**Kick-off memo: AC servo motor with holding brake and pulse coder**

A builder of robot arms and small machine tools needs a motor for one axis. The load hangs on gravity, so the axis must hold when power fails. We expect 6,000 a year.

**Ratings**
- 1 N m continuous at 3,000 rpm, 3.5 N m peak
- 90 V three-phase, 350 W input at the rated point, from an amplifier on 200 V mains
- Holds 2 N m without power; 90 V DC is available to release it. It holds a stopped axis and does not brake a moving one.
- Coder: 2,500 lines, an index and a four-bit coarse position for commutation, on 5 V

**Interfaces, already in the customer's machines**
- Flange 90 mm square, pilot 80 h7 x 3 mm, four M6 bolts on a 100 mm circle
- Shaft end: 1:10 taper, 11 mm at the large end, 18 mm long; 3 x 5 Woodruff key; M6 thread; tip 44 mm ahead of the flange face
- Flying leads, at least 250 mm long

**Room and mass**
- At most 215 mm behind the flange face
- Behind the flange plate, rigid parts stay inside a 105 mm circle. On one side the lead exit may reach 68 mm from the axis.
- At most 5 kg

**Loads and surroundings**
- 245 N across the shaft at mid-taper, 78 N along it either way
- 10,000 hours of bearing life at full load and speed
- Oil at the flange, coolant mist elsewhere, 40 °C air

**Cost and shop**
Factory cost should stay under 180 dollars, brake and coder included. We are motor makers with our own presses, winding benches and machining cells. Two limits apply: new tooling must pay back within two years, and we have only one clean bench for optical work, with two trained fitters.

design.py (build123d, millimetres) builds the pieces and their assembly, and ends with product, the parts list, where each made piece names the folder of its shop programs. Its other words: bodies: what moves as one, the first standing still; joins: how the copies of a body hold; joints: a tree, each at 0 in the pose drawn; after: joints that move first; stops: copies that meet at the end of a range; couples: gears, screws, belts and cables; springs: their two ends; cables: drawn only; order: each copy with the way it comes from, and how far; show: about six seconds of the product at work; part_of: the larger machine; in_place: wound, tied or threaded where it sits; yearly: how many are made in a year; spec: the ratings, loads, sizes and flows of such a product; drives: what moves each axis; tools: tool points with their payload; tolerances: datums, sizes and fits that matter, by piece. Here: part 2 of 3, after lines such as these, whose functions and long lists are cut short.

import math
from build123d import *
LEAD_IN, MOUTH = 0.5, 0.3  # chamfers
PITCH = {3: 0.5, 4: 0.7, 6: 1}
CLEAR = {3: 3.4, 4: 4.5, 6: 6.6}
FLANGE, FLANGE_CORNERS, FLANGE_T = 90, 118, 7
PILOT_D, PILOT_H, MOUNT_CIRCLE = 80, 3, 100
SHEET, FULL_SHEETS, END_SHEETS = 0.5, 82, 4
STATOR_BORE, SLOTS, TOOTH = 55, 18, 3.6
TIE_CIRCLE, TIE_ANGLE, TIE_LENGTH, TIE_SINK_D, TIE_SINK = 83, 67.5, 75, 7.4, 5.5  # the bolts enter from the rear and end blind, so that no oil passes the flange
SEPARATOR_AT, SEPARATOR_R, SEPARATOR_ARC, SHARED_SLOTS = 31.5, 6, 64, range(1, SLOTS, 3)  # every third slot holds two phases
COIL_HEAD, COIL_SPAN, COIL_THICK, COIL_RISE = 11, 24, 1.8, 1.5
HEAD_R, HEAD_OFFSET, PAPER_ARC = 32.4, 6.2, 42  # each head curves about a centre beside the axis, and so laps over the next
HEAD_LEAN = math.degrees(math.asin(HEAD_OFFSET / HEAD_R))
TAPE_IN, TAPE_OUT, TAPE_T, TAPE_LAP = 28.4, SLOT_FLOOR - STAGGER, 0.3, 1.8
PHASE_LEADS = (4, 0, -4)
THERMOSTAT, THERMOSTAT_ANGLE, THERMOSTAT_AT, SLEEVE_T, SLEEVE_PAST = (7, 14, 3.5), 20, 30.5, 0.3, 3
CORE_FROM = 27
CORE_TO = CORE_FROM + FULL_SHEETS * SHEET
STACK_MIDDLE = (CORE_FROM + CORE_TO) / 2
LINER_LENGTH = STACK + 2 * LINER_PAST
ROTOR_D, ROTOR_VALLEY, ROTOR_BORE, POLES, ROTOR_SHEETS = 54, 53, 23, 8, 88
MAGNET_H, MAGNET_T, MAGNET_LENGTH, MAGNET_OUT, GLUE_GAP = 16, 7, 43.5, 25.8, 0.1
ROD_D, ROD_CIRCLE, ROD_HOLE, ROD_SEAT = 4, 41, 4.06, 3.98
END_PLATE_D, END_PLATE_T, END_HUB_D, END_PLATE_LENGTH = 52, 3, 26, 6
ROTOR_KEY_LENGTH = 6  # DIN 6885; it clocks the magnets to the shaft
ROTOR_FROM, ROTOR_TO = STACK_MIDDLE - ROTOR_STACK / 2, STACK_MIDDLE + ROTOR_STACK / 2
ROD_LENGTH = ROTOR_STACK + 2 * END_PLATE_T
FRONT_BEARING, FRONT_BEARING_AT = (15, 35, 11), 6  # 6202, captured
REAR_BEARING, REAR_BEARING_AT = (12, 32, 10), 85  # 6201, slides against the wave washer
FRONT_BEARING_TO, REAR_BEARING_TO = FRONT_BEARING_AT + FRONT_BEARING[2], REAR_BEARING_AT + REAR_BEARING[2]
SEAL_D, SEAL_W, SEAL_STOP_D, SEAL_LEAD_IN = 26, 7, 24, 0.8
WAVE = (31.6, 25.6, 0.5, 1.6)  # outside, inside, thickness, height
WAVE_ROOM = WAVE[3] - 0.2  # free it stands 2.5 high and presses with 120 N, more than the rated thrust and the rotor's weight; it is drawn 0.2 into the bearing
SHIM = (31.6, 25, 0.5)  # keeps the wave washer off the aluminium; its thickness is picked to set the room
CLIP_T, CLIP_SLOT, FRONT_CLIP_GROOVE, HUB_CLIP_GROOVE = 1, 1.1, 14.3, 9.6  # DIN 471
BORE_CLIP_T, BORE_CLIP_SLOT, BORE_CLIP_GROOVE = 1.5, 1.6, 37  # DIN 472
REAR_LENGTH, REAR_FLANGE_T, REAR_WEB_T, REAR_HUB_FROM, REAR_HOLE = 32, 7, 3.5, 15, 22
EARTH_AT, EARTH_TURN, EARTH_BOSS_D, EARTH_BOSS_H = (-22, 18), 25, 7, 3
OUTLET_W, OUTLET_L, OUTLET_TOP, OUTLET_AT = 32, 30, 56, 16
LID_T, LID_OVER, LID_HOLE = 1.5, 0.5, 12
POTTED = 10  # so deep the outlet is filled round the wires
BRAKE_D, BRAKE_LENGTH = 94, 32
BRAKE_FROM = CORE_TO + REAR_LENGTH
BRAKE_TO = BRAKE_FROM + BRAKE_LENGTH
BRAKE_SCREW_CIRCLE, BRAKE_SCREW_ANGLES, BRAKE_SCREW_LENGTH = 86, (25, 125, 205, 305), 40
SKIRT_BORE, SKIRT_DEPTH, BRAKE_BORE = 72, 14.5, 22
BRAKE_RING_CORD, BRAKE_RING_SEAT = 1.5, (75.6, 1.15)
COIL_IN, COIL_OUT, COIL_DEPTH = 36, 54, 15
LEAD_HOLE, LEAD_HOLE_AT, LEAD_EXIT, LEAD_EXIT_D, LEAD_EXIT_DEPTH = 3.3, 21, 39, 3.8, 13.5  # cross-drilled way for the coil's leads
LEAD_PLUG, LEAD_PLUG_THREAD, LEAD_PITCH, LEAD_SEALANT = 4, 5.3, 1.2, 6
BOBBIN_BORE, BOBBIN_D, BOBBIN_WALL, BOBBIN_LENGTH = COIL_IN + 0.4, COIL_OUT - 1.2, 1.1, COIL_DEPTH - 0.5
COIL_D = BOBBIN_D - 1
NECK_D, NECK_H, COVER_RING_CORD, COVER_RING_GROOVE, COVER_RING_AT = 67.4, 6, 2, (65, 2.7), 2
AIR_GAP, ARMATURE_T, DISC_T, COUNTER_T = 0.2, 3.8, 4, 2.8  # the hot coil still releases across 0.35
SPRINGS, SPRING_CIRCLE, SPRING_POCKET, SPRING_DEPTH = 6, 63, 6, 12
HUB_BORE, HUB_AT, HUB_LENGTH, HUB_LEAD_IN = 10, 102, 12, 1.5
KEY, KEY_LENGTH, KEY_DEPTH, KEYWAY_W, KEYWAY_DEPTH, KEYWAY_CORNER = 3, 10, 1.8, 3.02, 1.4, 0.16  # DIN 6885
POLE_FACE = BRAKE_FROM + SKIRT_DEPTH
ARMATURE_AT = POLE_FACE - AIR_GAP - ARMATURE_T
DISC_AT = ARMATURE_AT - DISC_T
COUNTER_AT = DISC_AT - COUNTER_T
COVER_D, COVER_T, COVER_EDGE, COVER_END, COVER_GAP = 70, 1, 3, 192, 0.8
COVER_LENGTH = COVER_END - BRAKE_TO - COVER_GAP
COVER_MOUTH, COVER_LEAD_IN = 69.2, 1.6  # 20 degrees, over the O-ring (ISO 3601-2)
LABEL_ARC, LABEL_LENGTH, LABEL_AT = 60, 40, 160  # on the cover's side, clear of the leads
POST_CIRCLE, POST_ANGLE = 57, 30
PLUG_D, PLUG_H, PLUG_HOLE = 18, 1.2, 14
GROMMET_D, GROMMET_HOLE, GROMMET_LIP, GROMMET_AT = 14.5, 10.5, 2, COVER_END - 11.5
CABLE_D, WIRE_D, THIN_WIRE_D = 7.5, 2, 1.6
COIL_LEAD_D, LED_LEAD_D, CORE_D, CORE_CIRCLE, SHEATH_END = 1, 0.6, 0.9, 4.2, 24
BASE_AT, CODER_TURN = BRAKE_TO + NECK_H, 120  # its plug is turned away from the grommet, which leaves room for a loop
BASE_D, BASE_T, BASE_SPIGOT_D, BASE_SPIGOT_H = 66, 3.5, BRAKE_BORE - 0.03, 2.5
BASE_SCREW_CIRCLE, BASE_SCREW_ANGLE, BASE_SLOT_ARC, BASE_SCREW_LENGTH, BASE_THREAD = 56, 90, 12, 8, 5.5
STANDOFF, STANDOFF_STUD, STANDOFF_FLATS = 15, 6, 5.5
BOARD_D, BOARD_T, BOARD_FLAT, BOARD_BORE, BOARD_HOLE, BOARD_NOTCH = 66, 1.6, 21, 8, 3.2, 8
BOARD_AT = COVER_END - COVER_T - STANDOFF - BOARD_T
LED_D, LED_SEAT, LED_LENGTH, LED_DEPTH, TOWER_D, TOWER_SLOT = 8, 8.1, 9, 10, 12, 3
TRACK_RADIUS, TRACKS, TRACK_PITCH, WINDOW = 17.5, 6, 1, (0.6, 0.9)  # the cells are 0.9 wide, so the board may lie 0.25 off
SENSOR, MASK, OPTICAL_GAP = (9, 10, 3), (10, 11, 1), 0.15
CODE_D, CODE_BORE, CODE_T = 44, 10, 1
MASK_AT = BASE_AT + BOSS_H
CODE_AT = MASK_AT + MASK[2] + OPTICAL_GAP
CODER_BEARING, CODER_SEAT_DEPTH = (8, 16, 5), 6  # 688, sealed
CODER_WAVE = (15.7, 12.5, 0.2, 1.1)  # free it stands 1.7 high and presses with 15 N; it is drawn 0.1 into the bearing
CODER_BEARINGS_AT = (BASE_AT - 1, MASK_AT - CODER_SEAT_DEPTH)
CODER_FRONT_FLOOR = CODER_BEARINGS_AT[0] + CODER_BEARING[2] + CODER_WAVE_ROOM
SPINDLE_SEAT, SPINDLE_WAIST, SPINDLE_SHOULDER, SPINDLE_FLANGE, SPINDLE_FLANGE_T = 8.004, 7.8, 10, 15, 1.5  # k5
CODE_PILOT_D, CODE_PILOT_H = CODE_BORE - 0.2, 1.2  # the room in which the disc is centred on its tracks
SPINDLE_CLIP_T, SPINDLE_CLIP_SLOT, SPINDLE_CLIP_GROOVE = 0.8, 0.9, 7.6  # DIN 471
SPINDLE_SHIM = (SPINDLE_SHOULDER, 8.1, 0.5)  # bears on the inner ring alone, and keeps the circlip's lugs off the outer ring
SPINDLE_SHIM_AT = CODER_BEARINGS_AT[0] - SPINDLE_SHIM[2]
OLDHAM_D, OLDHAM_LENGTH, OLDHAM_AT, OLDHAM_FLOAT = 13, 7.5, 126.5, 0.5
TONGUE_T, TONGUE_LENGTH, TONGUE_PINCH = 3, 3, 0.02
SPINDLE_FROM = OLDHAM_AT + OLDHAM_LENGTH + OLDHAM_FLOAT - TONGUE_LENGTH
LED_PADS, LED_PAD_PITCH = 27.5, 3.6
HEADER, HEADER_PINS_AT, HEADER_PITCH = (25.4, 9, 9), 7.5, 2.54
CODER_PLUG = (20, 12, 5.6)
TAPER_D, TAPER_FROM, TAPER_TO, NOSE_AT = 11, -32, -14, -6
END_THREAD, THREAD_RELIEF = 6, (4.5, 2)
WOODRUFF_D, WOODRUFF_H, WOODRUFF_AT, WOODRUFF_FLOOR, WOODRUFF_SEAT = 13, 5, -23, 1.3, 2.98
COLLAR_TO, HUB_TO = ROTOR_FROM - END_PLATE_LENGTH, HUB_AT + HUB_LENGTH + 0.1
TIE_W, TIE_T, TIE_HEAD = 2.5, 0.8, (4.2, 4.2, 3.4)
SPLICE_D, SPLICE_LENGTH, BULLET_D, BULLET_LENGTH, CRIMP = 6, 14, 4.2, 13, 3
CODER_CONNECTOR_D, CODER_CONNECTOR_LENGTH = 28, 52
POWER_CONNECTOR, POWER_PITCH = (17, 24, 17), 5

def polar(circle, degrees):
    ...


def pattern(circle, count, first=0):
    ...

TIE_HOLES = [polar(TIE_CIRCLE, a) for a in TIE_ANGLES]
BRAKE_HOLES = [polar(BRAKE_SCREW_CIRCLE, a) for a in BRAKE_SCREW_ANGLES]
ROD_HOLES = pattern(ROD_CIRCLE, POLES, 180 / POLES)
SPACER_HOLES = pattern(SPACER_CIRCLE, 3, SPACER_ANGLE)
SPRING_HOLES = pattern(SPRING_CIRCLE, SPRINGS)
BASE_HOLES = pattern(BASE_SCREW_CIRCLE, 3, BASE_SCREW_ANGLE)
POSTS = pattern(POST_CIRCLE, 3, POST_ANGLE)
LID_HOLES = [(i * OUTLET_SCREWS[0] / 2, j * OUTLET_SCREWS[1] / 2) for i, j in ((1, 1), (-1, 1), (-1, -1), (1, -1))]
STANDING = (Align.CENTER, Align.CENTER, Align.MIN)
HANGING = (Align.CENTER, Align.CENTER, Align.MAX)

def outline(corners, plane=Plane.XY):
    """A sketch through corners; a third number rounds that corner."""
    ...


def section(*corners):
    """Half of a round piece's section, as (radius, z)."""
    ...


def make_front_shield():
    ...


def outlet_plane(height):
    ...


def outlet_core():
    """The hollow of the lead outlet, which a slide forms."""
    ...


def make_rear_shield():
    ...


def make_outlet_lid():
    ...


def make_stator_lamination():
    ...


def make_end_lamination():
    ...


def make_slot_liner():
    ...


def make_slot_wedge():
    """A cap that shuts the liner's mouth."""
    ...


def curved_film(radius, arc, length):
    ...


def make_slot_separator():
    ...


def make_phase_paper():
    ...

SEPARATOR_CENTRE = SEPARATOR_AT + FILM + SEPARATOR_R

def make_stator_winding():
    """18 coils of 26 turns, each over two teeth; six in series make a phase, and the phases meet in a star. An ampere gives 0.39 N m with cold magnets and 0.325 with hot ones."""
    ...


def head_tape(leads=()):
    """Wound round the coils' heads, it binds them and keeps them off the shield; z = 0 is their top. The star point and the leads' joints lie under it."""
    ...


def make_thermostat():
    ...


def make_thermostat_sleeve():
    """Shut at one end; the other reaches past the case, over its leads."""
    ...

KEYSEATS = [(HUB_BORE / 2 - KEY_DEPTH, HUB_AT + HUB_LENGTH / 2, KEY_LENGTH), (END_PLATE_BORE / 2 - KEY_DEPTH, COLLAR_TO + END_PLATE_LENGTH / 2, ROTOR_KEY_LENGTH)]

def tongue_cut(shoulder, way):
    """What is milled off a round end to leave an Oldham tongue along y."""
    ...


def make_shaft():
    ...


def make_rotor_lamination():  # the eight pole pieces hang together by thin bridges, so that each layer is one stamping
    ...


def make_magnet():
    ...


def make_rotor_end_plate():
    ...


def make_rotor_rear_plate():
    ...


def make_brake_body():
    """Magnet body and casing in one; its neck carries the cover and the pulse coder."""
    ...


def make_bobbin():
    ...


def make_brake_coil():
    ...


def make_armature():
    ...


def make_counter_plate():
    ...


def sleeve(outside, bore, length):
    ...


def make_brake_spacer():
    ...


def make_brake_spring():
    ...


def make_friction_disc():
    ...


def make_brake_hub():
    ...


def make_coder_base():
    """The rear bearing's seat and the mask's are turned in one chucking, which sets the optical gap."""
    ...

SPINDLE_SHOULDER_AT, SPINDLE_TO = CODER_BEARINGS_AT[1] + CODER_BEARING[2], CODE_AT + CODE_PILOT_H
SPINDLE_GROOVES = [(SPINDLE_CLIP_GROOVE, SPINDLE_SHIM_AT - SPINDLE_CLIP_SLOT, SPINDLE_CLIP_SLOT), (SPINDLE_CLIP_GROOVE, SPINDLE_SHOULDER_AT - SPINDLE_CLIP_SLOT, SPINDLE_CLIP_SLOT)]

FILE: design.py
def spindle_corners():
    """The outline as (diameter, station), without the circlip's groove and the wheel's run-out."""
    front, rear, under = CODER_BEARINGS_AT[0] + CODER_BEARING[2], CODER_BEARINGS_AT[1], CODE_AT - SPINDLE_FLANGE_T
    return [(SPINDLE_SEAT - 2 * LEAD_IN, SPINDLE_FROM), (SPINDLE_SEAT, SPINDLE_FROM + LEAD_IN), (SPINDLE_SEAT, front), (SPINDLE_WAIST, front + LEAD_IN), (SPINDLE_WAIST, rear - LEAD_IN),
            (SPINDLE_SEAT, rear), (SPINDLE_SEAT, SPINDLE_SHOULDER_AT), (SPINDLE_SHOULDER, SPINDLE_SHOULDER_AT), (SPINDLE_SHOULDER, under), (SPINDLE_FLANGE, under), (SPINDLE_FLANGE, CODE_AT),
            (CODE_PILOT_D, CODE_AT), (CODE_PILOT_D, SPINDLE_TO - MOUTH), (CODE_PILOT_D - 2 * MOUTH, SPINDLE_TO)]


def make_coder_spindle():
    with BuildPart() as spindle:
        revolve(section((0, SPINDLE_FROM), *[(d / 2, z) for d, z in spindle_corners()], (0, SPINDLE_TO)), Axis.Z)
        for root, z, width in SPINDLE_GROOVES:
            revolve(section((root / 2, z), (SPINDLE_FLANGE, z), (SPINDLE_FLANGE, z + width), (root / 2, z + width)), Axis.Z, mode=Mode.SUBTRACT)
        add(tongue_cut(SPINDLE_FROM + TONGUE_LENGTH, -1), mode=Mode.SUBTRACT)
    return spindle.part


def make_oldham_disc():
    """Its two slots lie crosswise; their cheeks pinch the tongues, so that it has no backlash."""
    half, depth = (TONGUE_T - TONGUE_PINCH) / 2, TONGUE_LENGTH
    with BuildPart() as disc:
        Cylinder(OLDHAM_D / 2, OLDHAM_LENGTH, align=STANDING)
        for plane, face, way in ((Plane.XZ, 0, 1), (Plane.YZ, OLDHAM_LENGTH, -1)):
            side = [(half + MOUTH, face), (half, face + way * MOUTH), (half, face + way * depth)]
            extrude(outline([*side, *[(-x, z) for x, z in side[::-1]]], plane), OLDHAM_D, both=True, mode=Mode.SUBTRACT)
    return disc.part


def make_code_disc():
    with BuildPart() as disc:
        add(sleeve(CODE_D, CODE_BORE, CODE_T))
        chamfer(disc.edges().filter_by(GeomType.CIRCLE), 0.2)
    return disc.part


def make_lamp():
    with BuildPart() as lamp:
        revolve(section((0, 0), (LED_D / 2, 0), (LED_D / 2, LED_LENGTH, 3), (0, LED_LENGTH)), Axis.Z)
    return lamp.part


def make_sensor():
    with BuildPart() as sensor:
        Box(*SENSOR, align=STANDING)
        chamfer(sensor.edges().filter_by(Axis.Z), 0.5)
    return sensor.part


def make_mask():
    """A, -A, B and -B lie side by side on the outer track; Z, the monitor cell, C1, C2, C4 and C8 on the others. The windows in its chrome are drawn as holes."""
    first, along = (TRACKS - 1) * TRACK_PITCH / 2, WINDOW[1] + 0.4
    windows = [(first, (k - 1.5) * along) for k in range(4)] + [(first - k * TRACK_PITCH, 0) for k in range(1, TRACKS)] + [(-first - TRACK_PITCH, 0)]
    with BuildPart() as mask:
        Box(*MASK, align=STANDING)
        with Locations(*windows):
            Box(*WINDOW, MASK[2], align=STANDING, mode=Mode.SUBTRACT)
    return mask.part


def board_outline():
    """A driver reaches two of the base's screws through the notches, and the third past the flat when the plug is out."""
    with BuildSketch() as flat:
        Circle(BOARD_D / 2)
        with Locations((0, BOARD_FLAT)):
            Rectangle(BOARD_D, BOARD_D, align=(Align.CENTER, Align.MIN), mode=Mode.SUBTRACT)
        with PolarLocations(POST_CIRCLE / 2 + BOARD_NOTCH, 3, BASE_SCREW_ANGLE):
            SlotCenterToCenter(2 * BOARD_NOTCH, BOARD_NOTCH, mode=Mode.SUBTRACT)
        fillet(flat.vertices().filter_by(lambda v: math.hypot(v.X, v.Y) > BOARD_D / 2 - 0.01 and v.Y < -1), 3)
    return flat.sketch


def make_coder_board():
    with BuildPart() as board:
        extrude(board_outline(), BOARD_T)
        Hole(BOARD_BORE / 2)
        with Locations(*POSTS):
            Hole(BOARD_HOLE / 2)
    return board.part


def keyed_plug(play=0):
    """The coder plug's body, from its back at y = 0."""
    width, length, height = CODER_PLUG
    with BuildPart() as plug:
        Box(width + play, length, height + play, align=(Align.CENTER, Align.MAX, Align.CENTER))
        with Locations((0, -length, height / 2)):
            Box(3.6 + play, length / 2 + play * 5, 1.2 + play, align=(Align.CENTER, Align.MIN, Align.MIN))
    return plug.part


CODER_PLUG_BACK = BOARD_FLAT + CODER_PLUG[1] / 2 - 0.5


def make_coder_header():
    """Angled 2 x 7 box header; its mouth lies at the board's flat."""
    width, depth, height = HEADER
    with BuildPart() as header:
        with Locations((0, BOARD_FLAT, 0)):
            Box(width, depth, height, align=(Align.CENTER, Align.MAX, Align.MIN))
        with Locations((0, CODER_PLUG_BACK, height / 2)):
            add(keyed_plug(0.1), mode=Mode.SUBTRACT)
        for row in (0, 1):
            with Locations((0, HEADER_PINS_AT + row * HEADER_PITCH, 0)):
                with GridLocations(HEADER_PITCH, 0, 7, 1):
                    rise = height / 2 + (0.5 - row) * HEADER_PITCH
                    Box(0.6, 0.6, rise, align=STANDING)
                    with Locations((0, -0.3, rise)):
                        Box(0.6, 5.5 - row * HEADER_PITCH, 0.6, align=(Align.CENTER, Align.MIN, Align.CENTER))
    return header.part


def make_coder_plug():
    return keyed_plug()


def cover_form(inset):
    """The cup's solid form, from the rim at z = 0, smaller by inset."""
    with BuildPart() as form:
        revolve(section((0, 0), (COVER_D / 2 - inset, 0), (COVER_D / 2 - inset, COVER_LENGTH - inset, COVER_EDGE - inset), (0, COVER_LENGTH - inset)), Axis.Z)
    return form.part


COVER_HOLE_AT = GROMMET_AT - BRAKE_TO - COVER_GAP


def make_cover():
    with BuildPart() as cover:
        add(cover_form(0))
        add(cover_form(COVER_T), mode=Mode.SUBTRACT)
        Cone(COVER_MOUTH / 2, COVER_D / 2 - COVER_T, COVER_LEAD_IN, align=STANDING, mode=Mode.SUBTRACT)
        Hole(PLUG_HOLE / 2)
        with Locations(*POSTS):
            Hole(CLEAR[3] / 2)
        with Locations(Location((0, COVER_D / 2, COVER_HOLE_AT), (-90, 0, 0))):
            Hole(GROMMET_HOLE / 2, 3 * COVER_T)
    return cover.part


def make_warning_label():
    return curved_film(COVER_D / 2, LABEL_ARC, LABEL_LENGTH)


# ======================================================================== standard parts
def make_centre_plug():
    with BuildPart() as plug:
        revolve(section((0, PLUG_H), (PLUG_D / 2, PLUG_H, 0.8), (PLUG_D / 2, 0), (PLUG_HOLE / 2, 0), (PLUG_HOLE / 2, -COVER_T), (PLUG_HOLE / 2 + 0.8, -COVER_T),
                        (PLUG_HOLE / 2 - 0.5, -COVER_T - 2.5), (PLUG_HOLE / 2 - 2, -COVER_T - 2.5), (PLUG_HOLE / 2 - 2, -0.3), (0, -0.3)), Axis.Z)
    return plug.part


def grommet(flange, inside, hole, bore, panel, sag=0):
    """Panel face at z = 0; on a round wall it sits lower by sag."""
    lip = GROMMET_LIP
    with BuildPart() as ring:
        revolve(section((bore / 2, lip, 0.4), (flange / 2, lip - sag, 0.9), (flange / 2, -sag, 0.9), (hole / 2, -sag), (hole / 2, -panel - sag), (inside / 2, -panel - sag, 0.4),
                        (inside / 2, -panel - sag - lip, 1.2), (bore / 2, -panel - sag - lip, 0.4)), Axis.Z)
    return ring.part


def make_cover_grommet():
    return grommet(GROMMET_D, GROMMET_HOLE + 2, GROMMET_HOLE, CABLE_D, COVER_T, 0.3)


def make_outlet_grommet():
    return grommet(LID_HOLE + 5, LID_HOLE + 3, LID_HOLE, CABLE_D, LID_T)


def make_outlet_sealant():
    """Compound that has set in the outlet and in its grommet. It grips the wires over 13 mm, and the lid holds it down, so that a pull goes into the casting."""
    with BuildPart() as block:
        add(outlet_plane(OUTLET_TOP).to_local_coords(outlet_core()))
        Box(OUTLET_W, OUTLET_L, POTTED, align=HANGING, mode=Mode.INTERSECT)
        with Locations((0, 0, LID_T)):
            add(make_outlet_grommet(), mode=Mode.SUBTRACT)
        Cylinder(CABLE_D / 2 - 0.02, LID_T + GROMMET_LIP, align=STANDING)
        for strands, d in (((2, 3, 4, 7), WIRE_D), ((0, 6), THIN_WIRE_D)):
            with Locations(*[STRANDS[k] for k in strands]):
                Hole(d / 2)
    return block.part


def make_lead_sealant():
    with BuildPart() as plug:
        Cylinder(LEAD_EXIT_D / 2 - 0.02, LEAD_SEALANT, align=STANDING)
        with GridLocations(LEAD_PITCH, 0, 2, 1):
            Hole(COIL_LEAD_D / 2)
    return plug.part


def inner_ring(bore, outside, width):
    depth = (outside - bore) / 2
    with BuildPart() as ring:
        add(sleeve(bore + 0.64 * depth, bore, width))
        chamfer(ring.edges().filter_by(GeomType.CIRCLE).sort_by(SortBy.RADIUS)[:2], 0.05 * depth)
        with Locations((0, 0, width / 2)):
            Torus((bore + outside) / 4, 0.3 * depth + 0.02, mode=Mode.SUBTRACT)  # raceway
    return ring.part


def outer_ring(bore, outside, width):
    """With its balls and both seals."""
    depth, rim = (outside - bore) / 2, outside / 2
    inner, land, edge = bore / 2 + 0.32 * depth + 0.05, rim - 0.3 * depth, 0.06 * depth
    with BuildPart() as ring:
        revolve(section((inner, 0.3), (land, 0.3), (land, 0), (rim, 0, edge), (rim, width, edge), (land, width), (land, width - 0.3), (inner, width - 0.3)), Axis.Z)
        with Locations((0, 0, width / 2)):
            Torus((bore + outside) / 4, 0.3 * depth)
    return ring.part


def make_shaft_seal():
    """Its open side faces the machine's oil."""
    r, h, w = FRONT_BEARING[0] / 2, (SEAL_D - FRONT_BEARING[0]) / 2, SEAL_W
    ring = [(0.93, 0), (1, 0.1), (1, 0.9), (0.93, 1), (0.76, 1), (0.72, 0.95), (0.72, 0.28)]
    lip = [(0.3, 0.28), (0.25, 0.42), (0.3, 0.56), (0.3, 0.76), (0.36, 0.8), (0.36, 0.88), (0.3, 0.95), (0.23, 0.95), (0, 0.72), (0.205, 0.28), (0.22, 0)]
    with BuildPart() as seal:
        revolve(section(*[(r + a * h, b * w) for a, b in ring], *[(r + a * w, b * w) for a, b in lip]), Axis.Z)
        with Locations((0, 0, 0.66 * w)):
            Torus(r + 0.34 * w, 0.07 * w)  # garter spring
    return seal.part


def shaft_circlip(groove, lug, back, hole, wide, gap, thickness=CLIP_T):
    inner, across = groove / 2, gap / 2 + wide / 2
    down = math.sqrt((inner + lug - hole) ** 2 - across**2)
    with BuildPart() as ring:
        with BuildSketch() as flat:
            with Locations((0, 0.2 * back)):
                Circle(inner + 0.8 * back)
            with Locations((-across, -0.6 * inner), (across, -0.6 * inner)):
                Rectangle(wide, inner + lug, align=(Align.CENTER, Align.MAX))
            Circle(inner + lug, mode=Mode.INTERSECT)
            Circle(inner, mode=Mode.SUBTRACT)
            Rectangle(gap, inner + 2 * lug, align=(Align.CENTER, Align.MAX), mode=Mode.SUBTRACT)
            fillet(flat.vertices(), 0.15 * back)
            with Locations((-across, -down), (across, -down)):
                Circle(hole / 2, mode=Mode.SUBTRACT)
        extrude(amount=thickness)
    return ring.part


def make_bore_circlip(lug=5.4, back=3.4, hole=2.5, gap=6.8):
    outer = BORE_CLIP_GROOVE / 2
    reach, across = outer - lug + hole, gap / 2 + hole
    turn = math.asin(across / reach)
    with BuildPart() as ring:
        with BuildSketch() as flat:
            Circle(outer + back)
            with Locations((0, -0.2 * back)):
                Circle(outer - 0.8 * back, mode=Mode.SUBTRACT)
            with Locations(Rot(0, 0, math.degrees(turn)) * Pos(-gap / 4, -outer)):
                Rectangle(2 * hole + gap / 2, 2 * lug)
            mirror(about=Plane.YZ)
            Circle(outer, mode=Mode.INTERSECT)
            Rectangle(gap, 2 * outer, align=(Align.CENTER, Align.MAX), mode=Mode.SUBTRACT)
            fillet(flat.vertices(), 0.2 * back)
            with Locations(*[(side * across, -reach * math.cos(turn)) for side in (-1, 1)]):
                Circle(hole / 2, mode=Mode.SUBTRACT)
        extrude(amount=BORE_CLIP_T)
    return ring.part


def wave_washer(outside, inside, thickness, height):
    wave = (height - thickness) / 2
    edges = [Edge.make_spline([(*polar(d, a), wave + wave * math.cos(math.radians(3 * a))) for a in range(0, 360, 10)], periodic=True) for d in (inside, outside)]
    with BuildPart() as washer:
        extrude(Face.make_surface_from_curves(*edges), amount=thickness, dir=(0, 0, 1))
    return washer.part


def o_ring(bore, cord):
    with BuildPart() as ring:
        Torus((bore + cord) / 2, cord / 2)
    return ring.part


def parallel_key(length):
    with BuildPart() as key:
        with BuildSketch():
            SlotOverall(length, KEY)
        extrude(amount=KEY)
        chamfer(key.edges().filter_by(Plane.XY), 0.2)
    return key.part


def make_woodruff_key():
    with BuildPart() as key:
        with BuildSketch(Plane.YZ):
            with Locations((WOODRUFF_D / 2, 0)):
                Circle(WOODRUFF_D / 2)
            Rectangle(2 * WOODRUFF_H, WOODRUFF_D, mode=Mode.INTERSECT)
        extrude(amount=KEY / 2, both=True)
    return key.part


def make_pole_rod():
    with BuildPart() as rod:
        Cylinder(ROD_D / 2, ROD_LENGTH, align=STANDING)
        chamfer(rod.edges().filter_by(GeomType.CIRCLE), 0.4)
    return rod.part


def shank(size, length):
    tip = 0.7 * PITCH[size]
    return [(size / 2, 0), (size / 2, tip - length), (size / 2 - tip, -length), (0, -length)]


def pan_screw(size, length, head, height, washer=None):
    with BuildPart() as screw:
        revolve(section((0, height), (head / 2, height, 0.6 * height), (head / 2, 0), *shank(size, length)), Axis.Z)
        for turn in (0, 90):  # cross recess
            arm = outline([(-0.28 * head, height), (0.28 * head, height), (0.08 * head, 0.25 * height), (-0.08 * head, 0.25 * height)], Plane.XZ.rotated((0, 0, turn)))
            extrude(arm, 0.07 * head, both=True, mode=Mode.SUBTRACT)
        if washer:
            Cylinder(washer[0] / 2, washer[1], align=HANGING)
    return screw.part


def socket(z, flats):
    with BuildSketch(Plane.XY.offset(z)) as sketch:
        RegularPolygon(flats / 2, 6, major_radius=False)
    return sketch.sketch


def cap_screw(size, length, head, flats):
    with BuildPart() as screw:
        revolve(section((0, size), (head / 2 - 0.3, size), (head / 2, size - 0.3), (head / 2, 0), *shank(size, length)), Axis.Z)
        extrude(socket(size, flats), -0.55 * size, mode=Mode.SUBTRACT)
    return screw.part


def set_screw(size, length):
    with BuildPart() as screw:
        revolve(section((0, 0), *shank(size, length)), Axis.Z)
        extrude(socket(0, size / 2), -0.5 * size, mode=Mode.SUBTRACT)
    return screw.part


def hex_bar(flats, length):
    """A hexagon with turned ends."""
    with BuildPart() as bar:
        Cylinder(0.59 * flats, length, align=STANDING)
        chamfer(bar.edges().filter_by(GeomType.CIRCLE), 0.08 * flats)
        extrude(socket(0, flats).rotate(Axis.Z, 30), length, mode=Mode.INTERSECT)
    return bar.part


NUT_FLATS, NUT_H, END_WASHER, CAPTIVE_WASHER, TOOTHED_WASHER = 10, 5.2, (12, 6.4, 1.6), (7, 0.5), (6, 0.5)


def make_shaft_nut():
    with BuildPart() as nut:
        add(hex_bar(NUT_FLATS, NUT_H))
        Hole(END_THREAD / 2)
    return nut.part


def make_standoff():
    with BuildPart() as standoff:
        add(hex_bar(STANDOFF_FLATS, STANDOFF))
        undercut, root = 1.5 * PITCH[3], 3 / 2 - 0.65 * PITCH[3]
        revolve(section((0, 0), (root, 0), (root, -undercut), (3 / 2, -undercut), (3 / 2, 0.3 - STANDOFF_STUD), (3 / 2 - 0.3, -STANDOFF_STUD), (0, -STANDOFF_STUD)), Axis.Z)
        with Locations((0, 0, STANDOFF)):
            Hole(3 / 2, STANDOFF_STUD)
    return standoff.part


TERMINAL_T, TERMINAL_BARREL, TERMINAL_LENGTH = 0.75, 3.3, 9


def make_earth_terminal():
    with BuildPart() as terminal:
        with BuildSketch():
            Circle(5.7 / 2)
            Rectangle(5.5, 2.4, align=(Align.MIN, Align.CENTER))
            Circle(3.2 / 2, mode=Mode.SUBTRACT)
        extrude(amount=TERMINAL_T)
        with BuildSketch(Plane.YZ.offset(TERMINAL_LENGTH)):
            with Locations((0, TERMINAL_BARREL / 2)):
                Circle(TERMINAL_BARREL / 2)
                Circle(WIRE_D / 2, mode=Mode.SUBTRACT)
        extrude(amount=-4.8)
    return terminal.part


def make_cable_tie():
    """Closed round z, its head toward +x."""
    with BuildPart() as tie:
        Cylinder(CABLE_D / 2 + TIE_T - 0.15, TIE_W)
        with Locations((CABLE_D / 2 + 0.3, 0, 0)):
            Box(TIE_HEAD[2], TIE_HEAD[0], TIE_HEAD[1], align=(Align.MIN, Align.CENTER, Align.CENTER))
        fillet(tie.faces().sort_by(Axis.X)[-1].edges(), 0.5)
        Hole(CABLE_D / 2 - 0.15)  # it bites into the sheath
    return tie.part


def make_splice():
    with BuildPart() as splice:
        revolve(section((0, SPLICE_LENGTH - 2), (1, SPLICE_LENGTH - 2), (1, SPLICE_LENGTH), (SPLICE_D / 2 - 0.7, SPLICE_LENGTH, 0.8), (SPLICE_D / 2 - 0.5, SPLICE_LENGTH / 2),
                        (SPLICE_D / 2, SPLICE_LENGTH / 2 - 2), (SPLICE_D / 2, 0), (SPLICE_D / 2 - 0.6, 0), (SPLICE_D / 2 - 0.6, 3), (0, 3)), Axis.Z)
    return splice.part


def make_bullet():
    """A mated bullet connector in its clear sleeve."""
    bore, neck, half = THIN_WIRE_D / 2, BULLET_D / 2 - 0.7, BULLET_LENGTH / 2
    with BuildPart() as bullet:
        revolve(section((0, CRIMP - half), (bore, CRIMP - half), (bore, -half), (neck, -half), (neck, 2 - half), (BULLET_D / 2, 4 - half), (BULLET_D / 2, half - 3),
                        (neck + 0.3, half - 2), (neck + 0.3, half), (bore, half), (bore, half - CRIMP), (0, half - CRIMP)), Axis.Z)
    return bullet.part


def make_coder_connector():
    """From the cable clamp at z = 0 to the coupling nut."""
    r, length = CODER_CONNECTOR_D / 2, CODER_CONNECTOR_LENGTH
    with BuildPart() as connector:
        revolve(section((0, 0), (r - 7, 0), (r - 6, 8), (r - 3, 10), (r - 3, 20), (r - 2, 20), (r - 2, length - 15), (r, length - 15, 1), (r, length, 1), (r - 3, length),
                        (r - 3, length - 9), (0, length - 9)), Axis.Z)
        with Locations((0, 0, length - 7.5)):
            with PolarLocations(r + 0.6, 12, 15):
                Cylinder(1.3, 15, mode=Mode.SUBTRACT)  # grip flutes
        with Locations((0, 0, length - 9)):
            with PolarLocations(7.5, 12):
                Cylinder(0.7, 6, align=STANDING)
            with PolarLocations(3.2, 5):
                Cylinder(0.7, 6, align=STANDING)
            with Locations((0, r - 3, 0)):
                Box(2, 2, 9, align=STANDING)  # key
    return connector.part


def make_power_connector():
    """Nine ways; the wires enter at y = 0."""
    width, length, height = POWER_CONNECTOR
    with BuildPart() as connector:
        Box(width, length, height, align=(Align.CENTER, Align.MIN, Align.MIN))
        fillet(connector.edges().filter_by(Axis.Y), 1)
        with Locations((0, length - 6, height)):
            Box(4, 10, 1.5, align=STANDING)  # latch and key
        for end in (0, length):
            with BuildSketch(Plane.XZ.offset(-end)):
                with Locations((0, height / 2)):
                    with GridLocations(POWER_PITCH, POWER_PITCH, 3, 3):
                        Circle(1.8)
            extrude(amount=4, both=True, mode=Mode.SUBTRACT)
    return connector.part


# ======================================================================== places
LEAN = math.degrees(math.atan((BRAKE_D - FLANGE) / 2 / (BRAKE_FROM - REAR_FLANGE_T)))
MOTOR = Rot(90 - LEAN, 0, 0) * Pos(0, FLANGE / 2, 0)
FLIP = Rot(0, 180, 0)
REAR, UP = Plane(MOTOR).z_dir, Plane(MOTOR).y_dir
FRONT, AWAY = -REAR, Vector(0, 1, 0)


def at(station, x=0, y=0, turn=0):
    return MOTOR * Pos(x, y, station) * Rot(0, 0, turn)


def spot(station, x=0, y=0):
    return at(station, x, y).position


def coder(station, x=0, y=0):
    """A place in the pulse coder's own directions."""
    return at(station, turn=CODER_TURN) * Pos(x, y, 0)


def radial(degrees):
    return Plane(at(0, turn=degrees)).x_dir


LID = at(CORE_TO) * outlet_plane(OUTLET_TOP).location
EARTH = at(BRAKE_FROM - REAR_WEB_T - EARTH_BOSS_H, *EARTH_AT, EARTH_TURN) * Rot(180, 0, 0)
SLOT_ANGLES = [360 * k / SLOTS for k in range(SLOTS)]
END_STATIONS = [CORE_FROM - SHEET * (END_SHEETS - k) for k in range(END_SHEETS)] + [CORE_TO + SHEET * k for k in range(END_SHEETS)]
BOBBIN_AT = POLE_FACE + COIL_DEPTH - BOBBIN_LENGTH
HEADS_FROM, HEADS_TO = [STACK_MIDDLE + way * (LINER_LENGTH / 2 + COIL_HEAD) for way in (-1, 1)]
PAPER_STATIONS = (HEADS_FROM + (COIL_HEAD - COIL_RISE) / 2, HEADS_TO - (COIL_HEAD - COIL_RISE) / 2)
THERMOSTAT_PLACE = at(HEADS_TO + TAPE_T + SLEEVE_T, turn=THERMOSTAT_ANGLE) * Pos(THERMOSTAT_AT, 0, 0)
BRAKE_KEY, ROTOR_KEY = [at(middle, floor) * Rot(0, 90, 0) for floor, middle, _ in KEYSEATS]


# ======================================================================== harness
CABLE = [spot(GROMMET_AT, 0, SHEATH_END), spot(GROMMET_AT, 0, 47), (4, -177, 113), (13, -170, 127), (26, -150, 145), (21, -126, 153), (0, -110, 150), (-24, -110, 140), (-39, -116, 131),
         (-56, -126, 118), (-69, -134, 99), (-75, -134, 82), (-77, -128, 64), (-77, -119, 48), (-74, -108, 35), (-68, -93, 21), (-61, -74, 8), (-54, -42, 4), (-60, -20, 5), (-75, 0, 10),
         (-90, 26, CODER_CONNECTOR_D / 2)]
LOOM = [spot(CORE_TO + OUTLET_AT, 0, OUTLET_TOP - POTTED), spot(CORE_TO + OUTLET_AT, 0, OUTLET_TOP + 6), (10, -86, 119), (23, -92, 126), (29, -102, 135), (21, -113, 141), (7, -118, 138), (-7, -120, 132),
        (-19, -123, 128), (-32, -128, 123), (-44, -135, 114), (-55, -143, 100), (-63, -144, 84), (-66, -139, 63), (-64, -126, 36), (-61, -112, 18), (-63, -97, 7), (-68, -78, 5), (-68, -64, 8)]
# Under the cover the cable's seven pairs lie in a loop of 100 mm, so that the cover comes off before the plug is drawn
LOOP = [spot(GROMMET_AT, 0, SHEATH_END), *[coder(GROMMET_AT + rise, x, y).position for x, y, rise in ((12, -7.5, 0.5), (3, -10, 1), (-5, -17, 1.5), (-15, -16, 2), (-17, -6, 2.5), (-8, 0, 3.5))]]
LOOM_JOIN = 7
CABLE_TIES = [(8, -5, 350), (8, 0, 260), (13, -3, 140)]  # at which point of the cable, how far along, and where the head stands
LOOM_TIES = {1: 180, 9: 300, 11: 325, 14: 250}  # at which point of the loom, and where the head stands
STRANDS = [*pattern(CABLE_D - WIRE_D - 0.3, 7), (0, 0)]  # each wire's place in the loom's section
CODER_CONNECTOR = Plane(CABLE[-1], z_dir=(-0.25, 0.97, 0))
POWER_CONNECTOR_AT = Vector(-68, -50, 0)
SPLICES = [Plane((-3, -152, 88), z_dir=(-0.8, -0.6, 0)), Plane((-3.5, -141, 90.5), z_dir=(-0.4, -0.55, 0.73))]
LED_STATION = MASK_AT - LED_DEPTH


def headings(points, first, last):
    steps = [(Vector(b) - Vector(a)).normalized() for a, b in zip(points, points[1:])]
    return [Vector(first).normalized(), *[(a + b).normalized() for a, b in zip(steps, steps[1:])], Vector(last).normalized()]


def sections(points, ways, side=Vector(1, 0, 0)):
    """A plane across the run at each point, without twist from one to the next."""
    planes = []
    for point, way in zip(points, ways):
        side = (side - way * side.dot(way)).normalized()
        planes.append(Plane(Vector(point), x_dir=side, z_dir=way))
    return planes


CABLE_SECTIONS = sections(CABLE, [UP, *headings(CABLE[1:], UP, CODER_CONNECTOR.z_dir)])
LOOM_SECTIONS = sections(LOOM, [UP, *headings(LOOM[1:], UP, AWAY)])
LOOP_SECTIONS = sections(LOOP, headings(LOOP, -UP, radial(CODER_TURN + 50)), REAR)
TIES = [*[at(GROMMET_AT, 0, y) * Rot(-90, 0, turn) for y, turn in ((29.2, 0), (44.5, 90), (48.7, 0))],  # the first lies behind the grommet and takes a pull
        *[CABLE_SECTIONS[k].location * Pos(0, 0, along) * Rot(0, 0, turn) for k, along, turn in CABLE_TIES],
        *[LOOM_SECTIONS[k].location * Rot(0, 0, turn) for k, turn in LOOM_TIES.items()]]
BULLETS = [Plane(LOOM_SECTIONS[k].location * Pos(Vector(STRANDS[j]) * out)) for k, j, out in ((8, 0, 1.9), (10, 6, 1.9))]


def wire(d, finish, *parts):
    """A run through points; a part is a point, or a list of (point, direction)."""
    stops = [stop for part in parts for stop in (part if isinstance(part, list) and isinstance(part[0], tuple) else [(part, None)])]
    points = [Vector(p) for p, _ in stops]
    ways = [Vector(given).normalized() if given else found for (_, given), found in zip(stops, headings(points, stops[0][1], stops[-1][1]))]
    return {"d": d, "finish": finish, "through": [["frame", [round(v, 2) for v in p], [round(v, 3) for v in w]] for p, w in zip(points, ways)]}


def end(point, way):
    return [(point, way)]


def strand(k, first=0, last=len(LOOM)):
    return [(plane.from_local_coords(STRANDS[k]), plane.z_dir) for plane in LOOM_SECTIONS[first:last]]


def bullet_end(k, side):
    """Into the near end (side = -1), or out of the far one."""
    return [(BULLETS[k].offset(side * along).origin, BULLETS[k].z_dir) for along in (BULLET_LENGTH / 2 - CRIMP, BULLET_LENGTH / 2)[::side]]


def cavity(column, row):
    mouth = POWER_CONNECTOR_AT + (column * POWER_PITCH, 0, POWER_CONNECTOR[2] / 2 + row * POWER_PITCH)
    return [(mouth, AWAY), (mouth + (0, 4, 0), AWAY)]


def splice_end(k, along, above=0):
    """Into a splice's wide end (along = 3) or out of its tip."""
    return SPLICES[k].from_local_coords((0, 0, along)) + (0, 0, above)


def core(column, row):
    """One core of the pulse coder's cable: round the loop, over the header, and back into its plug."""
    x, y = polar(CORE_CIRCLE, column * 180 / 7)
    bend, out = 4.3 + row, radial(CODER_TURN + 90)
    centre = coder(GROMMET_AT - row * HEADER_PITCH / 2 + bend, column * HEADER_PITCH, CODER_PLUG_BACK).position
    loop = [(plane.from_local_coords((row * x, y)), plane.z_dir) for plane in LOOP_SECTIONS]
    turn = [(centre + (REAR * c + out * s) * bend, out * c - REAR * s) for c, s in pattern(2, 8)[:5]]
    return [*loop, (centre + REAR * bend - out * HEADER[1], out), *turn]


def lamp_lead(side):
    low, out = LED_STATION - 2.6, radial(CODER_TURN)
    stops = [(LED_STATION, TRACK_RADIUS + 0.5, 0.6, FRONT), (low, TRACK_RADIUS + 3.2, 0.6, out), (low, LED_PADS - 3, 0.6, out), (LED_STATION + 2, LED_PADS, LED_PAD_PITCH / 2, REAR),
             (BOARD_AT, LED_PADS, LED_PAD_PITCH / 2, REAR)]
    return [(coder(z, x, side * y).position, way) for z, x, y, way in stops]

def harness():
    tan, cream, head = "#b99c70 plastic", "#e6dcc0 plastic", HEADS_TO - COIL_HEAD / 2
    sensor = THERMOSTAT_PLACE * Pos(0, THERMOSTAT[1] / 2, THERMOSTAT[2] / 2)
    sensor_way = radial(THERMOSTAT_ANGLE + 90)
    barrel = EARTH * Pos(TERMINAL_LENGTH, 0, TERMINAL_BARREL / 2)
    lead = lambda x: [(spot(BRAKE_FROM + LEAD_HOLE_AT, x, COIL_D / 2), UP), (spot(BRAKE_FROM + LEAD_HOLE_AT, x, LEAD_EXIT - 4), UP),
                      (spot(BRAKE_FROM + LEAD_HOLE_AT + 4, x, LEAD_EXIT), REAR), (spot(BRAKE_TO, x, LEAD_EXIT), REAR)]
    return [
        wire(CABLE_D, "black rubber", [(p.origin, p.z_dir) for p in CABLE_SECTIONS]),
        *[wire(CORE_D, colour + " plastic", core(column, row)) for column, pair in enumerate(("red", "black", "green", "blue", "yellow", "brown", "orange"), -3)
          for row, colour in ((1, pair), (-1, "white"))],
        *[wire(WIRE_D, tan, end(spot(head, x, HEAD_R + COIL_THICK / 2), UP), end(spot(head, x, TAPE_OUT + 1), UP), strand(k), cavity(*pin))
          for x, k, pin in zip(PHASE_LEADS, (7, 2, 3), ((-1, -1), (0, -1), (1, -1)))],
        wire(WIRE_D, tan, end(barrel.position, radial(EARTH_TURN)), spot(88.5, -5, 23), spot(88, 2, 27), spot(87.5, -1, 36), strand(4), cavity(1, 0)),  # earth, with slack
        wire(THIN_WIRE_D, cream, end((sensor * Pos(1.2, 0, 0)).position, sensor_way), spot(85.5, 12, 29.5), spot(85.5, 3.5, 38), strand(0, 0, 2),
             (5, -91, 117), (6, -109, 111), (8, -127, 107), (17, -139, 118), (19, -132, 133), (6, -122, 135), bullet_end(0, -1)),
        wire(THIN_WIRE_D, tan, bullet_end(0, 1), strand(0, 9), cavity(0, 0)),
        wire(THIN_WIRE_D, cream, end((sensor * Pos(-1.2, 0, 0)).position, sensor_way), spot(87, 10, 27.5), spot(87, 1, 37), strand(6, 0, 2),
             (2, -93, 117), (2, -111, 110), (-1, -127, 107), (-5, -137, 117), (1, -138, 128), (9, -130, 133), (4, -122, 133), strand(6, LOOM_JOIN, 10), bullet_end(1, -1)),
        wire(THIN_WIRE_D, tan, bullet_end(1, 1), strand(6, 11), cavity(-1, 0)),
        wire(COIL_LEAD_D, cream, lead(LEAD_PITCH / 2), (2.5, -142, 87), end(splice_end(0, 0, -1), SPLICES[0].z_dir), end(splice_end(0, 3, -1), SPLICES[0].z_dir)),
        wire(COIL_LEAD_D, cream, lead(-LEAD_PITCH / 2), end(splice_end(1, 0), SPLICES[1].z_dir), end(splice_end(1, 3), SPLICES[1].z_dir)),
        wire(THIN_WIRE_D, "#b3261e plastic", end(splice_end(0, 3, 0.8), -SPLICES[0].z_dir), end(splice_end(0, 0, 0.8), -SPLICES[0].z_dir),
             end((0.6, -149.3, 90.7), (0.57, 0.42, 0.71)), end((2, -148.2, 95), (0, 0, 1)), (-2, -148.5, 102.5), (-6.5, -149, 110), (-2.5, -144, 119), (8, -138, 128),
             (12, -128, 136), (3, -121, 136), strand(5, LOOM_JOIN, -6), (-67, -134, 62), (-71, -112, 46), (-71, -85, 37), (-72, -68, 24), cavity(-1, 1)),
        wire(THIN_WIRE_D, "#8e2446 plastic", end(splice_end(1, SPLICE_LENGTH - 2), SPLICES[1].z_dir), end(splice_end(1, SPLICE_LENGTH), SPLICES[1].z_dir), (-12.5, -151, 108), (-8, -146, 115),
             (0, -142, 121), (11, -139, 131), (14, -127, 139), (3, -123, 138), strand(1, LOOM_JOIN), cavity(0, 1)),
        *[wire(LED_LEAD_D, colour, lamp_lead(side)) for side, colour in ((1, "red plastic"), (-1, "black plastic"))],
    ]


if __name__ == "__main__":
    stator_sheet, end_sheet, rotor_sheet = make_stator_lamination(), make_end_lamination(), make_rotor_lamination()
    liner, wedge, separator, paper, magnet, rod = make_slot_liner(), make_slot_wedge(), make_slot_separator(), make_phase_paper(), make_magnet(), make_pole_rod()
    spacer, spring, standoff, coder_outer, coder_inner = make_brake_spacer(), make_brake_spring(), make_standoff(), outer_ring(*CODER_BEARING), inner_ring(*CODER_BEARING)
    tie_bolt, plate_screw = cap_screw(4, TIE_LENGTH, 7, 3), cap_screw(3, 16, 5.5, 2.5)
    short_screw, base_screw, brake_screw = pan_screw(3, 6, 5.6, 2.4), pan_screw(3, BASE_SCREW_LENGTH, 5.6, 2.4, CAPTIVE_WASHER), pan_screw(4, BRAKE_SCREW_LENGTH, 7, 2.6)
    cable_tie, splice, bullet = make_cable_tie(), make_splice(), make_bullet()
    assembly = Compound(children=[
        at(0) * make_front_shield(),  # Front shield-1
        at(SEAL_W - PILOT_H) * FLIP * make_shaft_seal(),  # Shaft seal-1
        at(FRONT_BEARING_AT) * outer_ring(*FRONT_BEARING),  # Front bearing outer ring-1
        at(FRONT_BEARING_AT) * inner_ring(*FRONT_BEARING),  # Front bearing inner ring-1
        at(FRONT_BEARING_TO) * make_bore_circlip(),  # Bore circlip-1
        at(FRONT_BEARING_AT - CLIP_T) * shaft_circlip(FRONT_CLIP_GROOVE, 3.6, 2.2, 1.7, 3.4, 3.3),  # Bearing circlip-1
        *[at(CORE_FROM + k * SHEET) * stator_sheet for k in range(FULL_SHEETS)],  # Stator lamination
        *[at(z) * end_sheet for z in END_STATIONS],  # End lamination
        *[at(STACK_MIDDLE, turn=a) * liner for a in SLOT_ANGLES],  # Slot liner
        *[at(STACK_MIDDLE, turn=a) * wedge for a in SLOT_ANGLES],  # Slot wedge
        *[at(STACK_MIDDLE, turn=SLOT_ANGLES[k]) * Pos(SEPARATOR_CENTRE, 0, 0) * Rot(0, 0, 180 - SEPARATOR_ARC / 2) * separator for k in SHARED_SLOTS],  # Slot separator
        at(STACK_MIDDLE) * make_stator_winding(),  # Stator winding-1
        *[at(z, turn=a) * Pos(0, HEAD_OFFSET, 0) * Rot(0, 0, -HEAD_LEAN - PAPER_ARC / 2) * paper for z in PAPER_STATIONS for a in SLOT_ANGLES],  # Phase paper
        at(HEADS_FROM) * FLIP * head_tape(),  # Front head tape-1
        at(HEADS_TO) * head_tape(PHASE_LEADS),  # Rear head tape-1
        THERMOSTAT_PLACE * make_thermostat(),  # Thermostat-1
        THERMOSTAT_PLACE * make_thermostat_sleeve(),  # Thermostat sleeve-1
        at(0) * make_shaft(),  # Shaft-1
        ROTOR_KEY * parallel_key(ROTOR_KEY_LENGTH),  # Rotor key-1
        at(ROTOR_FROM, turn=180) * FLIP * make_rotor_end_plate(),  # Rotor end plate-1
        at(ROTOR_TO) * make_rotor_rear_plate(),  # Rotor rear plate-1
        *[at(ROTOR_FROM - END_PLATE_T, *p) * rod for p in ROD_HOLES],  # Pole rod
        *[at(ROTOR_FROM + k * SHEET) * rotor_sheet for k in range(ROTOR_SHEETS)],  # Rotor lamination
        *[at(ROTOR_FROM, turn=360 * k / POLES) * Pos(MAGNET_OUT - MAGNET_H / 2, 0, 0) * magnet for k in range(POLES)],  # Rotor magnet
        at(WOODRUFF_AT, 0, WOODRUFF_FLOOR) * make_woodruff_key(),  # Woodruff key-1
        at(TAPER_FROM) * FLIP * sleeve(*END_WASHER),  # Shaft washer-1
        at(TAPER_FROM - END_WASHER[2]) * FLIP * make_shaft_nut(),  # Shaft nut-1
        at(REAR_BEARING_AT) * outer_ring(*REAR_BEARING),  # Rear bearing outer ring-1
        at(REAR_BEARING_AT) * inner_ring(*REAR_BEARING),  # Rear bearing inner ring-1
        at(REAR_BEARING_TO + WAVE_ROOM - WAVE[3]) * wave_washer(*WAVE),  # Wave washer-1
        at(REAR_BEARING_TO + WAVE_ROOM) * sleeve(*SHIM),  # Bearing shim-1
        at(CORE_TO) * make_rear_shield(),  # Rear shield-1
        *[at(BRAKE_FROM - TIE_SINK, *p) * tie_bolt for p in TIE_HOLES],  # Tie bolt
        EARTH * make_earth_terminal(),  # Earth terminal-1
        EARTH * Pos(0, 0, TERMINAL_T + TOOTHED_WASHER[1]) * pan_screw(3, 6, 5.6, 2.4, TOOTHED_WASHER),  # Earth screw-1
        LID * make_outlet_lid(),  # Outlet lid-1
        LID * Pos(0, 0, LID_T) * make_outlet_grommet(),  # Outlet grommet-1
        LID * make_outlet_sealant(),  # Outlet sealant-1
        *[LID * Pos(*p, LID_T) * short_screw for p in LID_HOLES],  # Outlet screw
        BRAKE_KEY * parallel_key(KEY_LENGTH),  # Brake key-1
        at(HUB_AT) * make_brake_hub(),  # Brake hub-1
        at(HUB_TO) * shaft_circlip(HUB_CLIP_GROOVE, 3.3, 1.8, 1.5, 3, 2.4),  # Hub circlip-1
        at(BRAKE_FROM) * make_brake_body(),  # Brake body-1
        at(BRAKE_FROM + LEAD_HOLE_AT, 0, BRAKE_D / 2 - 0.1) * Rot(-90, 0, 0) * set_screw(4, LEAD_PLUG),  # Lead hole plug-1
        at(BRAKE_TO - LEAD_SEALANT, 0, LEAD_EXIT) * make_lead_sealant(),  # Lead sealant-1
        at(BRAKE_FROM + BRAKE_RING_SEAT[1] / 2) * o_ring(SKIRT_BORE, BRAKE_RING_CORD),  # Brake O-ring-1
        at(BOBBIN_AT) * make_bobbin(),  # Brake bobbin-1
        at(BOBBIN_AT) * make_brake_coil(),  # Brake coil-1
        *[at(POLE_FACE - AIR_GAP, *p) * spring for p in SPRING_HOLES],  # Brake spring
        at(ARMATURE_AT) * make_armature(),  # Brake armature-1
        at(DISC_AT) * make_friction_disc(),  # Friction disc-1
        *[at(DISC_AT, *p) * spacer for p in SPACER_HOLES],  # Brake spacer
        at(COUNTER_AT) * make_counter_plate(),  # Counter plate-1
        *[at(COUNTER_AT, *p) * FLIP * plate_screw for p in SPACER_HOLES],  # Counter plate screw
        *[at(BRAKE_TO, *p, 20) * brake_screw for p in BRAKE_HOLES],  # Brake screw
        coder(BASE_AT) * make_coder_base(),  # Encoder base-1
        *[at(BASE_AT + BASE_T + CAPTIVE_WASHER[1], *p) * base_screw for p in BASE_HOLES],  # Base screw
        coder(LED_STATION, TRACK_RADIUS) * make_lamp(),  # Encoder LED-1
        at(OLDHAM_AT) * make_oldham_disc(),  # Oldham disc-1
        at(0, turn=90) * make_coder_spindle(),  # Encoder spindle-1
        *[at(z) * coder_outer for z in CODER_BEARINGS_AT],  # Encoder bearing outer ring
        *[at(z) * coder_inner for z in CODER_BEARINGS_AT],  # Encoder bearing inner ring
        at(CODER_FRONT_FLOOR - CODER_WAVE[3]) * wave_washer(*CODER_WAVE),  # Encoder wave washer-1
        at(SPINDLE_SHIM_AT) * sleeve(*SPINDLE_SHIM),  # Spindle shim-1
        at(SPINDLE_SHIM_AT - SPINDLE_CLIP_T) * shaft_circlip(SPINDLE_CLIP_GROOVE, 3.2, 1.5, 1.2, 2.4, 2, SPINDLE_CLIP_T),  # Spindle circlip-1
        at(CODE_AT) * make_code_disc(),  # Encoder disc-1
        coder(MASK_AT, TRACK_RADIUS) * make_mask(),  # Encoder mask-1
        coder(BOARD_AT - SENSOR[2], TRACK_RADIUS) * make_sensor(),  # Encoder sensor-1
        coder(BOARD_AT) * make_coder_board(),  # Encoder board-1
        coder(BOARD_AT + BOARD_T) * make_coder_header(),  # Encoder header-1
        coder(GROMMET_AT, 0, CODER_PLUG_BACK) * make_coder_plug(),  # Encoder plug-1
        *[at(BOARD_AT + BOARD_T, *p) * standoff for p in POSTS],  # Standoff
        at(BRAKE_TO + COVER_RING_AT + COVER_RING_GROOVE[1] / 2) * o_ring(COVER_RING_GROOVE[0], COVER_RING_CORD),  # Cover O-ring-1
        at(BRAKE_TO + COVER_GAP) * make_cover(),  # Cover-1
        at(LABEL_AT, turn=-LABEL_ARC / 2) * make_warning_label(),  # Warning label-1
        *[at(COVER_END, *p, 15) * short_screw for p in POSTS],  # Cover screw
        at(COVER_END) * make_centre_plug(),  # Centre plug-1
        at(GROMMET_AT, 0, COVER_D / 2) * Rot(-90, 0, 0) * make_cover_grommet(),  # Cover grommet-1
        *[place * cable_tie for place in TIES],  # Cable tie
        *[place.location * splice for place in SPLICES],  # Brake splice
        *[place.location * bullet for place in BULLETS],  # Thermostat connector
        CODER_CONNECTOR.location * make_coder_connector(),  # Encoder connector-1
        Pos(POWER_CONNECTOR_AT) * make_power_connector(),  # Power connector-1
    ])


# ======================================================================== product
def copies(name, count, first=1):
    return [f"{name}-{k}" for k in range(first, first + count)]


def chain(names, how):
    return [[a, b, how] for a, b in zip(names, names[1:])]


def put(names, way, travel):
    return {"put": [names] if isinstance(names, str) else names, "from": way, "travel": travel}


def made(folder, material, finish):
    return {"folder": folder, "material": material, "finish": finish}


def bought(name, material, finish, grams, **more):
    return {"bought": name, "material": material, "finish": finish, "grams": grams, **more}


def thread(male, size, start, end):
    return {"male": male, "d": size, "pitch": PITCH[size], "from": [0, 0, start], "to": [0, 0, end]}


BLACK, RED, BROWN, YELLOW_ZINC = "black paint", "#b81a30 paint", "#4f2c1a paint", "#a3955c"
STATOR_SHEETS = copies("End lamination", END_SHEETS) + copies("Stator lamination", FULL_SHEETS) + copies("End lamination", END_SHEETS, END_SHEETS + 1)
ROTOR_PACK, MAGNETS, RODS = copies("Rotor lamination", ROTOR_SHEETS), copies("Rotor magnet", POLES), copies("Pole rod", POLES)
LINERS, WEDGES, SPRING_COPIES = copies("Slot liner", SLOTS), copies("Slot wedge", SLOTS), copies("Brake spring", SPRINGS)
SEPARATORS, PAPERS, TAPES = copies("Slot separator", len(SHARED_SLOTS)), copies("Phase paper", 2 * SLOTS), ["Front head tape-1", "Rear head tape-1"]
PLATES, CODER_OUTER, CODER_INNER = ["Rotor end plate-1", "Rotor rear plate-1"], copies("Encoder bearing outer ring", 2), copies("Encoder bearing inner ring", 2)

product = {
    "name": "AC servo motor with holding brake and pulse coder",
    "yearly": 6000,
    "part_of": "axis of a robot or small machine tool",
    "pieces": {
        "Front shield": made("front_shield", "aluminium A380", BLACK),
        "Rear shield": made("rear_shield", "aluminium A380", BLACK),
        "Outlet lid": made("outlet_lid", "steel DC01", BLACK),
        "Stator lamination": made("stator_lamination", "electrical steel M400-50A", BLACK),
        "End lamination": made("end_lamination", "electrical steel M400-50A", "grey steel"),
        "Slot liner": made("slot_liner", "PET", "white plastic"),  # liner, wedge and separator are a polyester laminate of class F
        "Slot wedge": made("slot_wedge", "PET", "white plastic"),
        "Slot separator": made("slot_separator", "PET", "white plastic"),
        "Shaft": made("shaft", "steel C45", "bright steel"),
        "Rotor lamination": made("rotor_lamination", "electrical steel M400-50A", "grey steel"),
        "Rotor end plate": made("rotor_end_plate", "sintered stainless steel", "stainless steel"),
        "Rotor rear plate": made("rotor_rear_plate", "sintered stainless steel", "stainless steel"),
        "Brake body": made("brake_body", "mild steel S235", BROWN),
        "Brake bobbin": made("brake_bobbin", "PBT-GF30 V0", "black plastic"),
        "Brake spring": made("brake_spring", "spring steel", "spring steel"),
        "Brake armature": made("brake_armature", "mild steel S235", "bright steel"),
        "Counter plate": made("counter_plate", "mild steel S235", "bright steel"),
        "Brake spacer": made("brake_spacer", "sintered steel", "grey steel"),
        "Friction disc": made("friction_disc", "bakelite", "#5c5140 plastic"),  # a fibre-filled phenolic lining compound
        "Brake hub": made("brake_hub", "sintered steel", "grey steel"),
        "Encoder base": made("encoder_base", "aluminium A380", "aluminium"),
        "Encoder spindle": made("encoder_spindle", "stainless steel 303", "stainless steel"),
        "Encoder board": made("encoder_board", "FR4", "green"),
        "Cover": made("cover", "steel DC01", RED),
        "Stator winding": bought("enamelled copper wire 0.67 mm class F grade 2, wound as 3-phase motor winding 90 V 3.1 A, 156 turns a phase", "copper", "copper", 263),
        "Phase paper": bought("polyester laminate tape 9.5 x 0.25, class F, 24 long off the roll", "PET", "white plastic", 0.08, flexible=True),
        "Front head tape": bought("woven glass tape 10 x 0.15, class F, wound half-lapped", "glass fabric", "#e6dcc0 plastic", 3),
        "Rear head tape": bought("woven glass tape 10 x 0.15, class F, wound half-lapped", "glass fabric", "#e6dcc0 plastic", 3),
        "Thermostat sleeve": bought("polyester insulating cap 7 x 3.5 x 17, two plies, class F, 4 kV", "PET", "white plastic", 0.2),
        "Brake coil": bought("enamelled copper wire 0.14 mm, wound as brake coil 90 V DC 18 W, 2800 turns, releases 2 N m", "copper", "copper", 55),
        "Thermostat": bought("bimetal winding thermostat 140 C, opens when hot, 250 V 2.5 A", "steel", "tin", 2),
        "Rotor magnet": bought("ferrite block magnet 43.5 x 16 x 7, Y30H-2, 0.4 T, magnetised through 7", "ferrite", "dark grey", 24),
        "Pole rod": {"bought": "ISO2338 4x50", "finish": "stainless steel"},
        "Front bearing outer ring": {"bought": "BEARING 6202"},
        "Front bearing inner ring": {"bought": "BEARING 6202"},
        "Rear bearing outer ring": {"bought": "BEARING 6201"},
        "Rear bearing inner ring": {"bought": "BEARING 6201"},
        "Encoder bearing outer ring": {"bought": "BEARING 688"},  # sealed, class P5: they shut the brake's dust out of the pulse coder
        "Encoder bearing inner ring": {"bought": "BEARING 688"},
        "Oldham disc": bought("Oldham coupling disc 13 x 7.5 for 3 mm tongues, no backlash, 0.5 N m", "PEEK", "#b5a48a plastic", 0.8),
        "Shaft seal": bought("rotary shaft seal 15 x 26 x 7, type A, nbr", "rubber", "black rubber", 5.5),
        "Bore circlip": bought("bore circlip DIN 472 35 x 1.5, groove 37 x 1.6", "spring steel", "blackened spring steel", 3.3),
        "Bearing circlip": bought("shaft circlip DIN 471 15 x 1, groove 14.3 x 1.1", "spring steel", "blackened spring steel", 0.7),
        "Hub circlip": bought("shaft circlip DIN 471 10 x 1, groove 9.6 x 1.1", "spring steel", "blackened spring steel", 0.4),
        "Spindle circlip": bought("shaft circlip DIN 471 8 x 0.8, groove 7.6 x 0.9", "spring steel", "blackened spring steel", 0.2),
        "Wave washer": bought("wave spring washer for bearing 6201, 31.6 x 25.6 x 0.5, 120 N", "spring steel", "bright steel", 1.1, flexible=True),
        "Encoder wave washer": bought("wave spring washer for bearing 688, 15.7 x 12.5 x 0.2, 15 N", "spring steel", "bright steel", 0.1, flexible=True),
        "Bearing shim": bought("bearing shim ring 25 x 31.6 x 0.5, steel", "steel", "bright steel", 1.2),
        "Spindle shim": bought("bearing shim ring 8 x 10 x 0.5, steel", "steel", "bright steel", 0.1),
        "Woodruff key": bought("Woodruff key DIN 6888 3 x 5, steel C45", "steel C45", "bright steel", 1.1),
        "Brake key": bought("parallel key DIN6885 A 3 x 3 x 10, steel C45", "steel C45", "bright steel", 0.66),
        "Rotor key": bought("parallel key DIN6885 A 3 x 3 x 6, steel C45", "steel C45", "bright steel", 0.38),
        "Shaft washer": {"bought": "ISO7089 M6"},
        "Shaft nut": {"bought": "ISO4032 M6"},
        "Tie bolt": {"bought": "ISO4762 M4x75", "finish": "blackened steel"},
        "Counter plate screw": {"bought": "ISO4762 M3x16", "finish": "blackened steel"},
        "Brake screw": bought("pan head screw JIS B 1111 M4x40, cross recess", "steel", "blackened steel", 4, threads=[thread(True, 4, 0, -BRAKE_SCREW_LENGTH)]),
        "Cover screw": {"bought": "ISO7045 M3x6", "finish": YELLOW_ZINC},
        "Outlet screw": {"bought": "ISO7045 M3x6", "finish": "blackened steel"},
        "Earth screw": bought("pan head screw with captive toothed washer JIS B 1188 M3x6, cross recess", "steel", "zinc steel", 0.6, threads=[thread(True, 3, -TOOTHED_WASHER[1], -6)]),
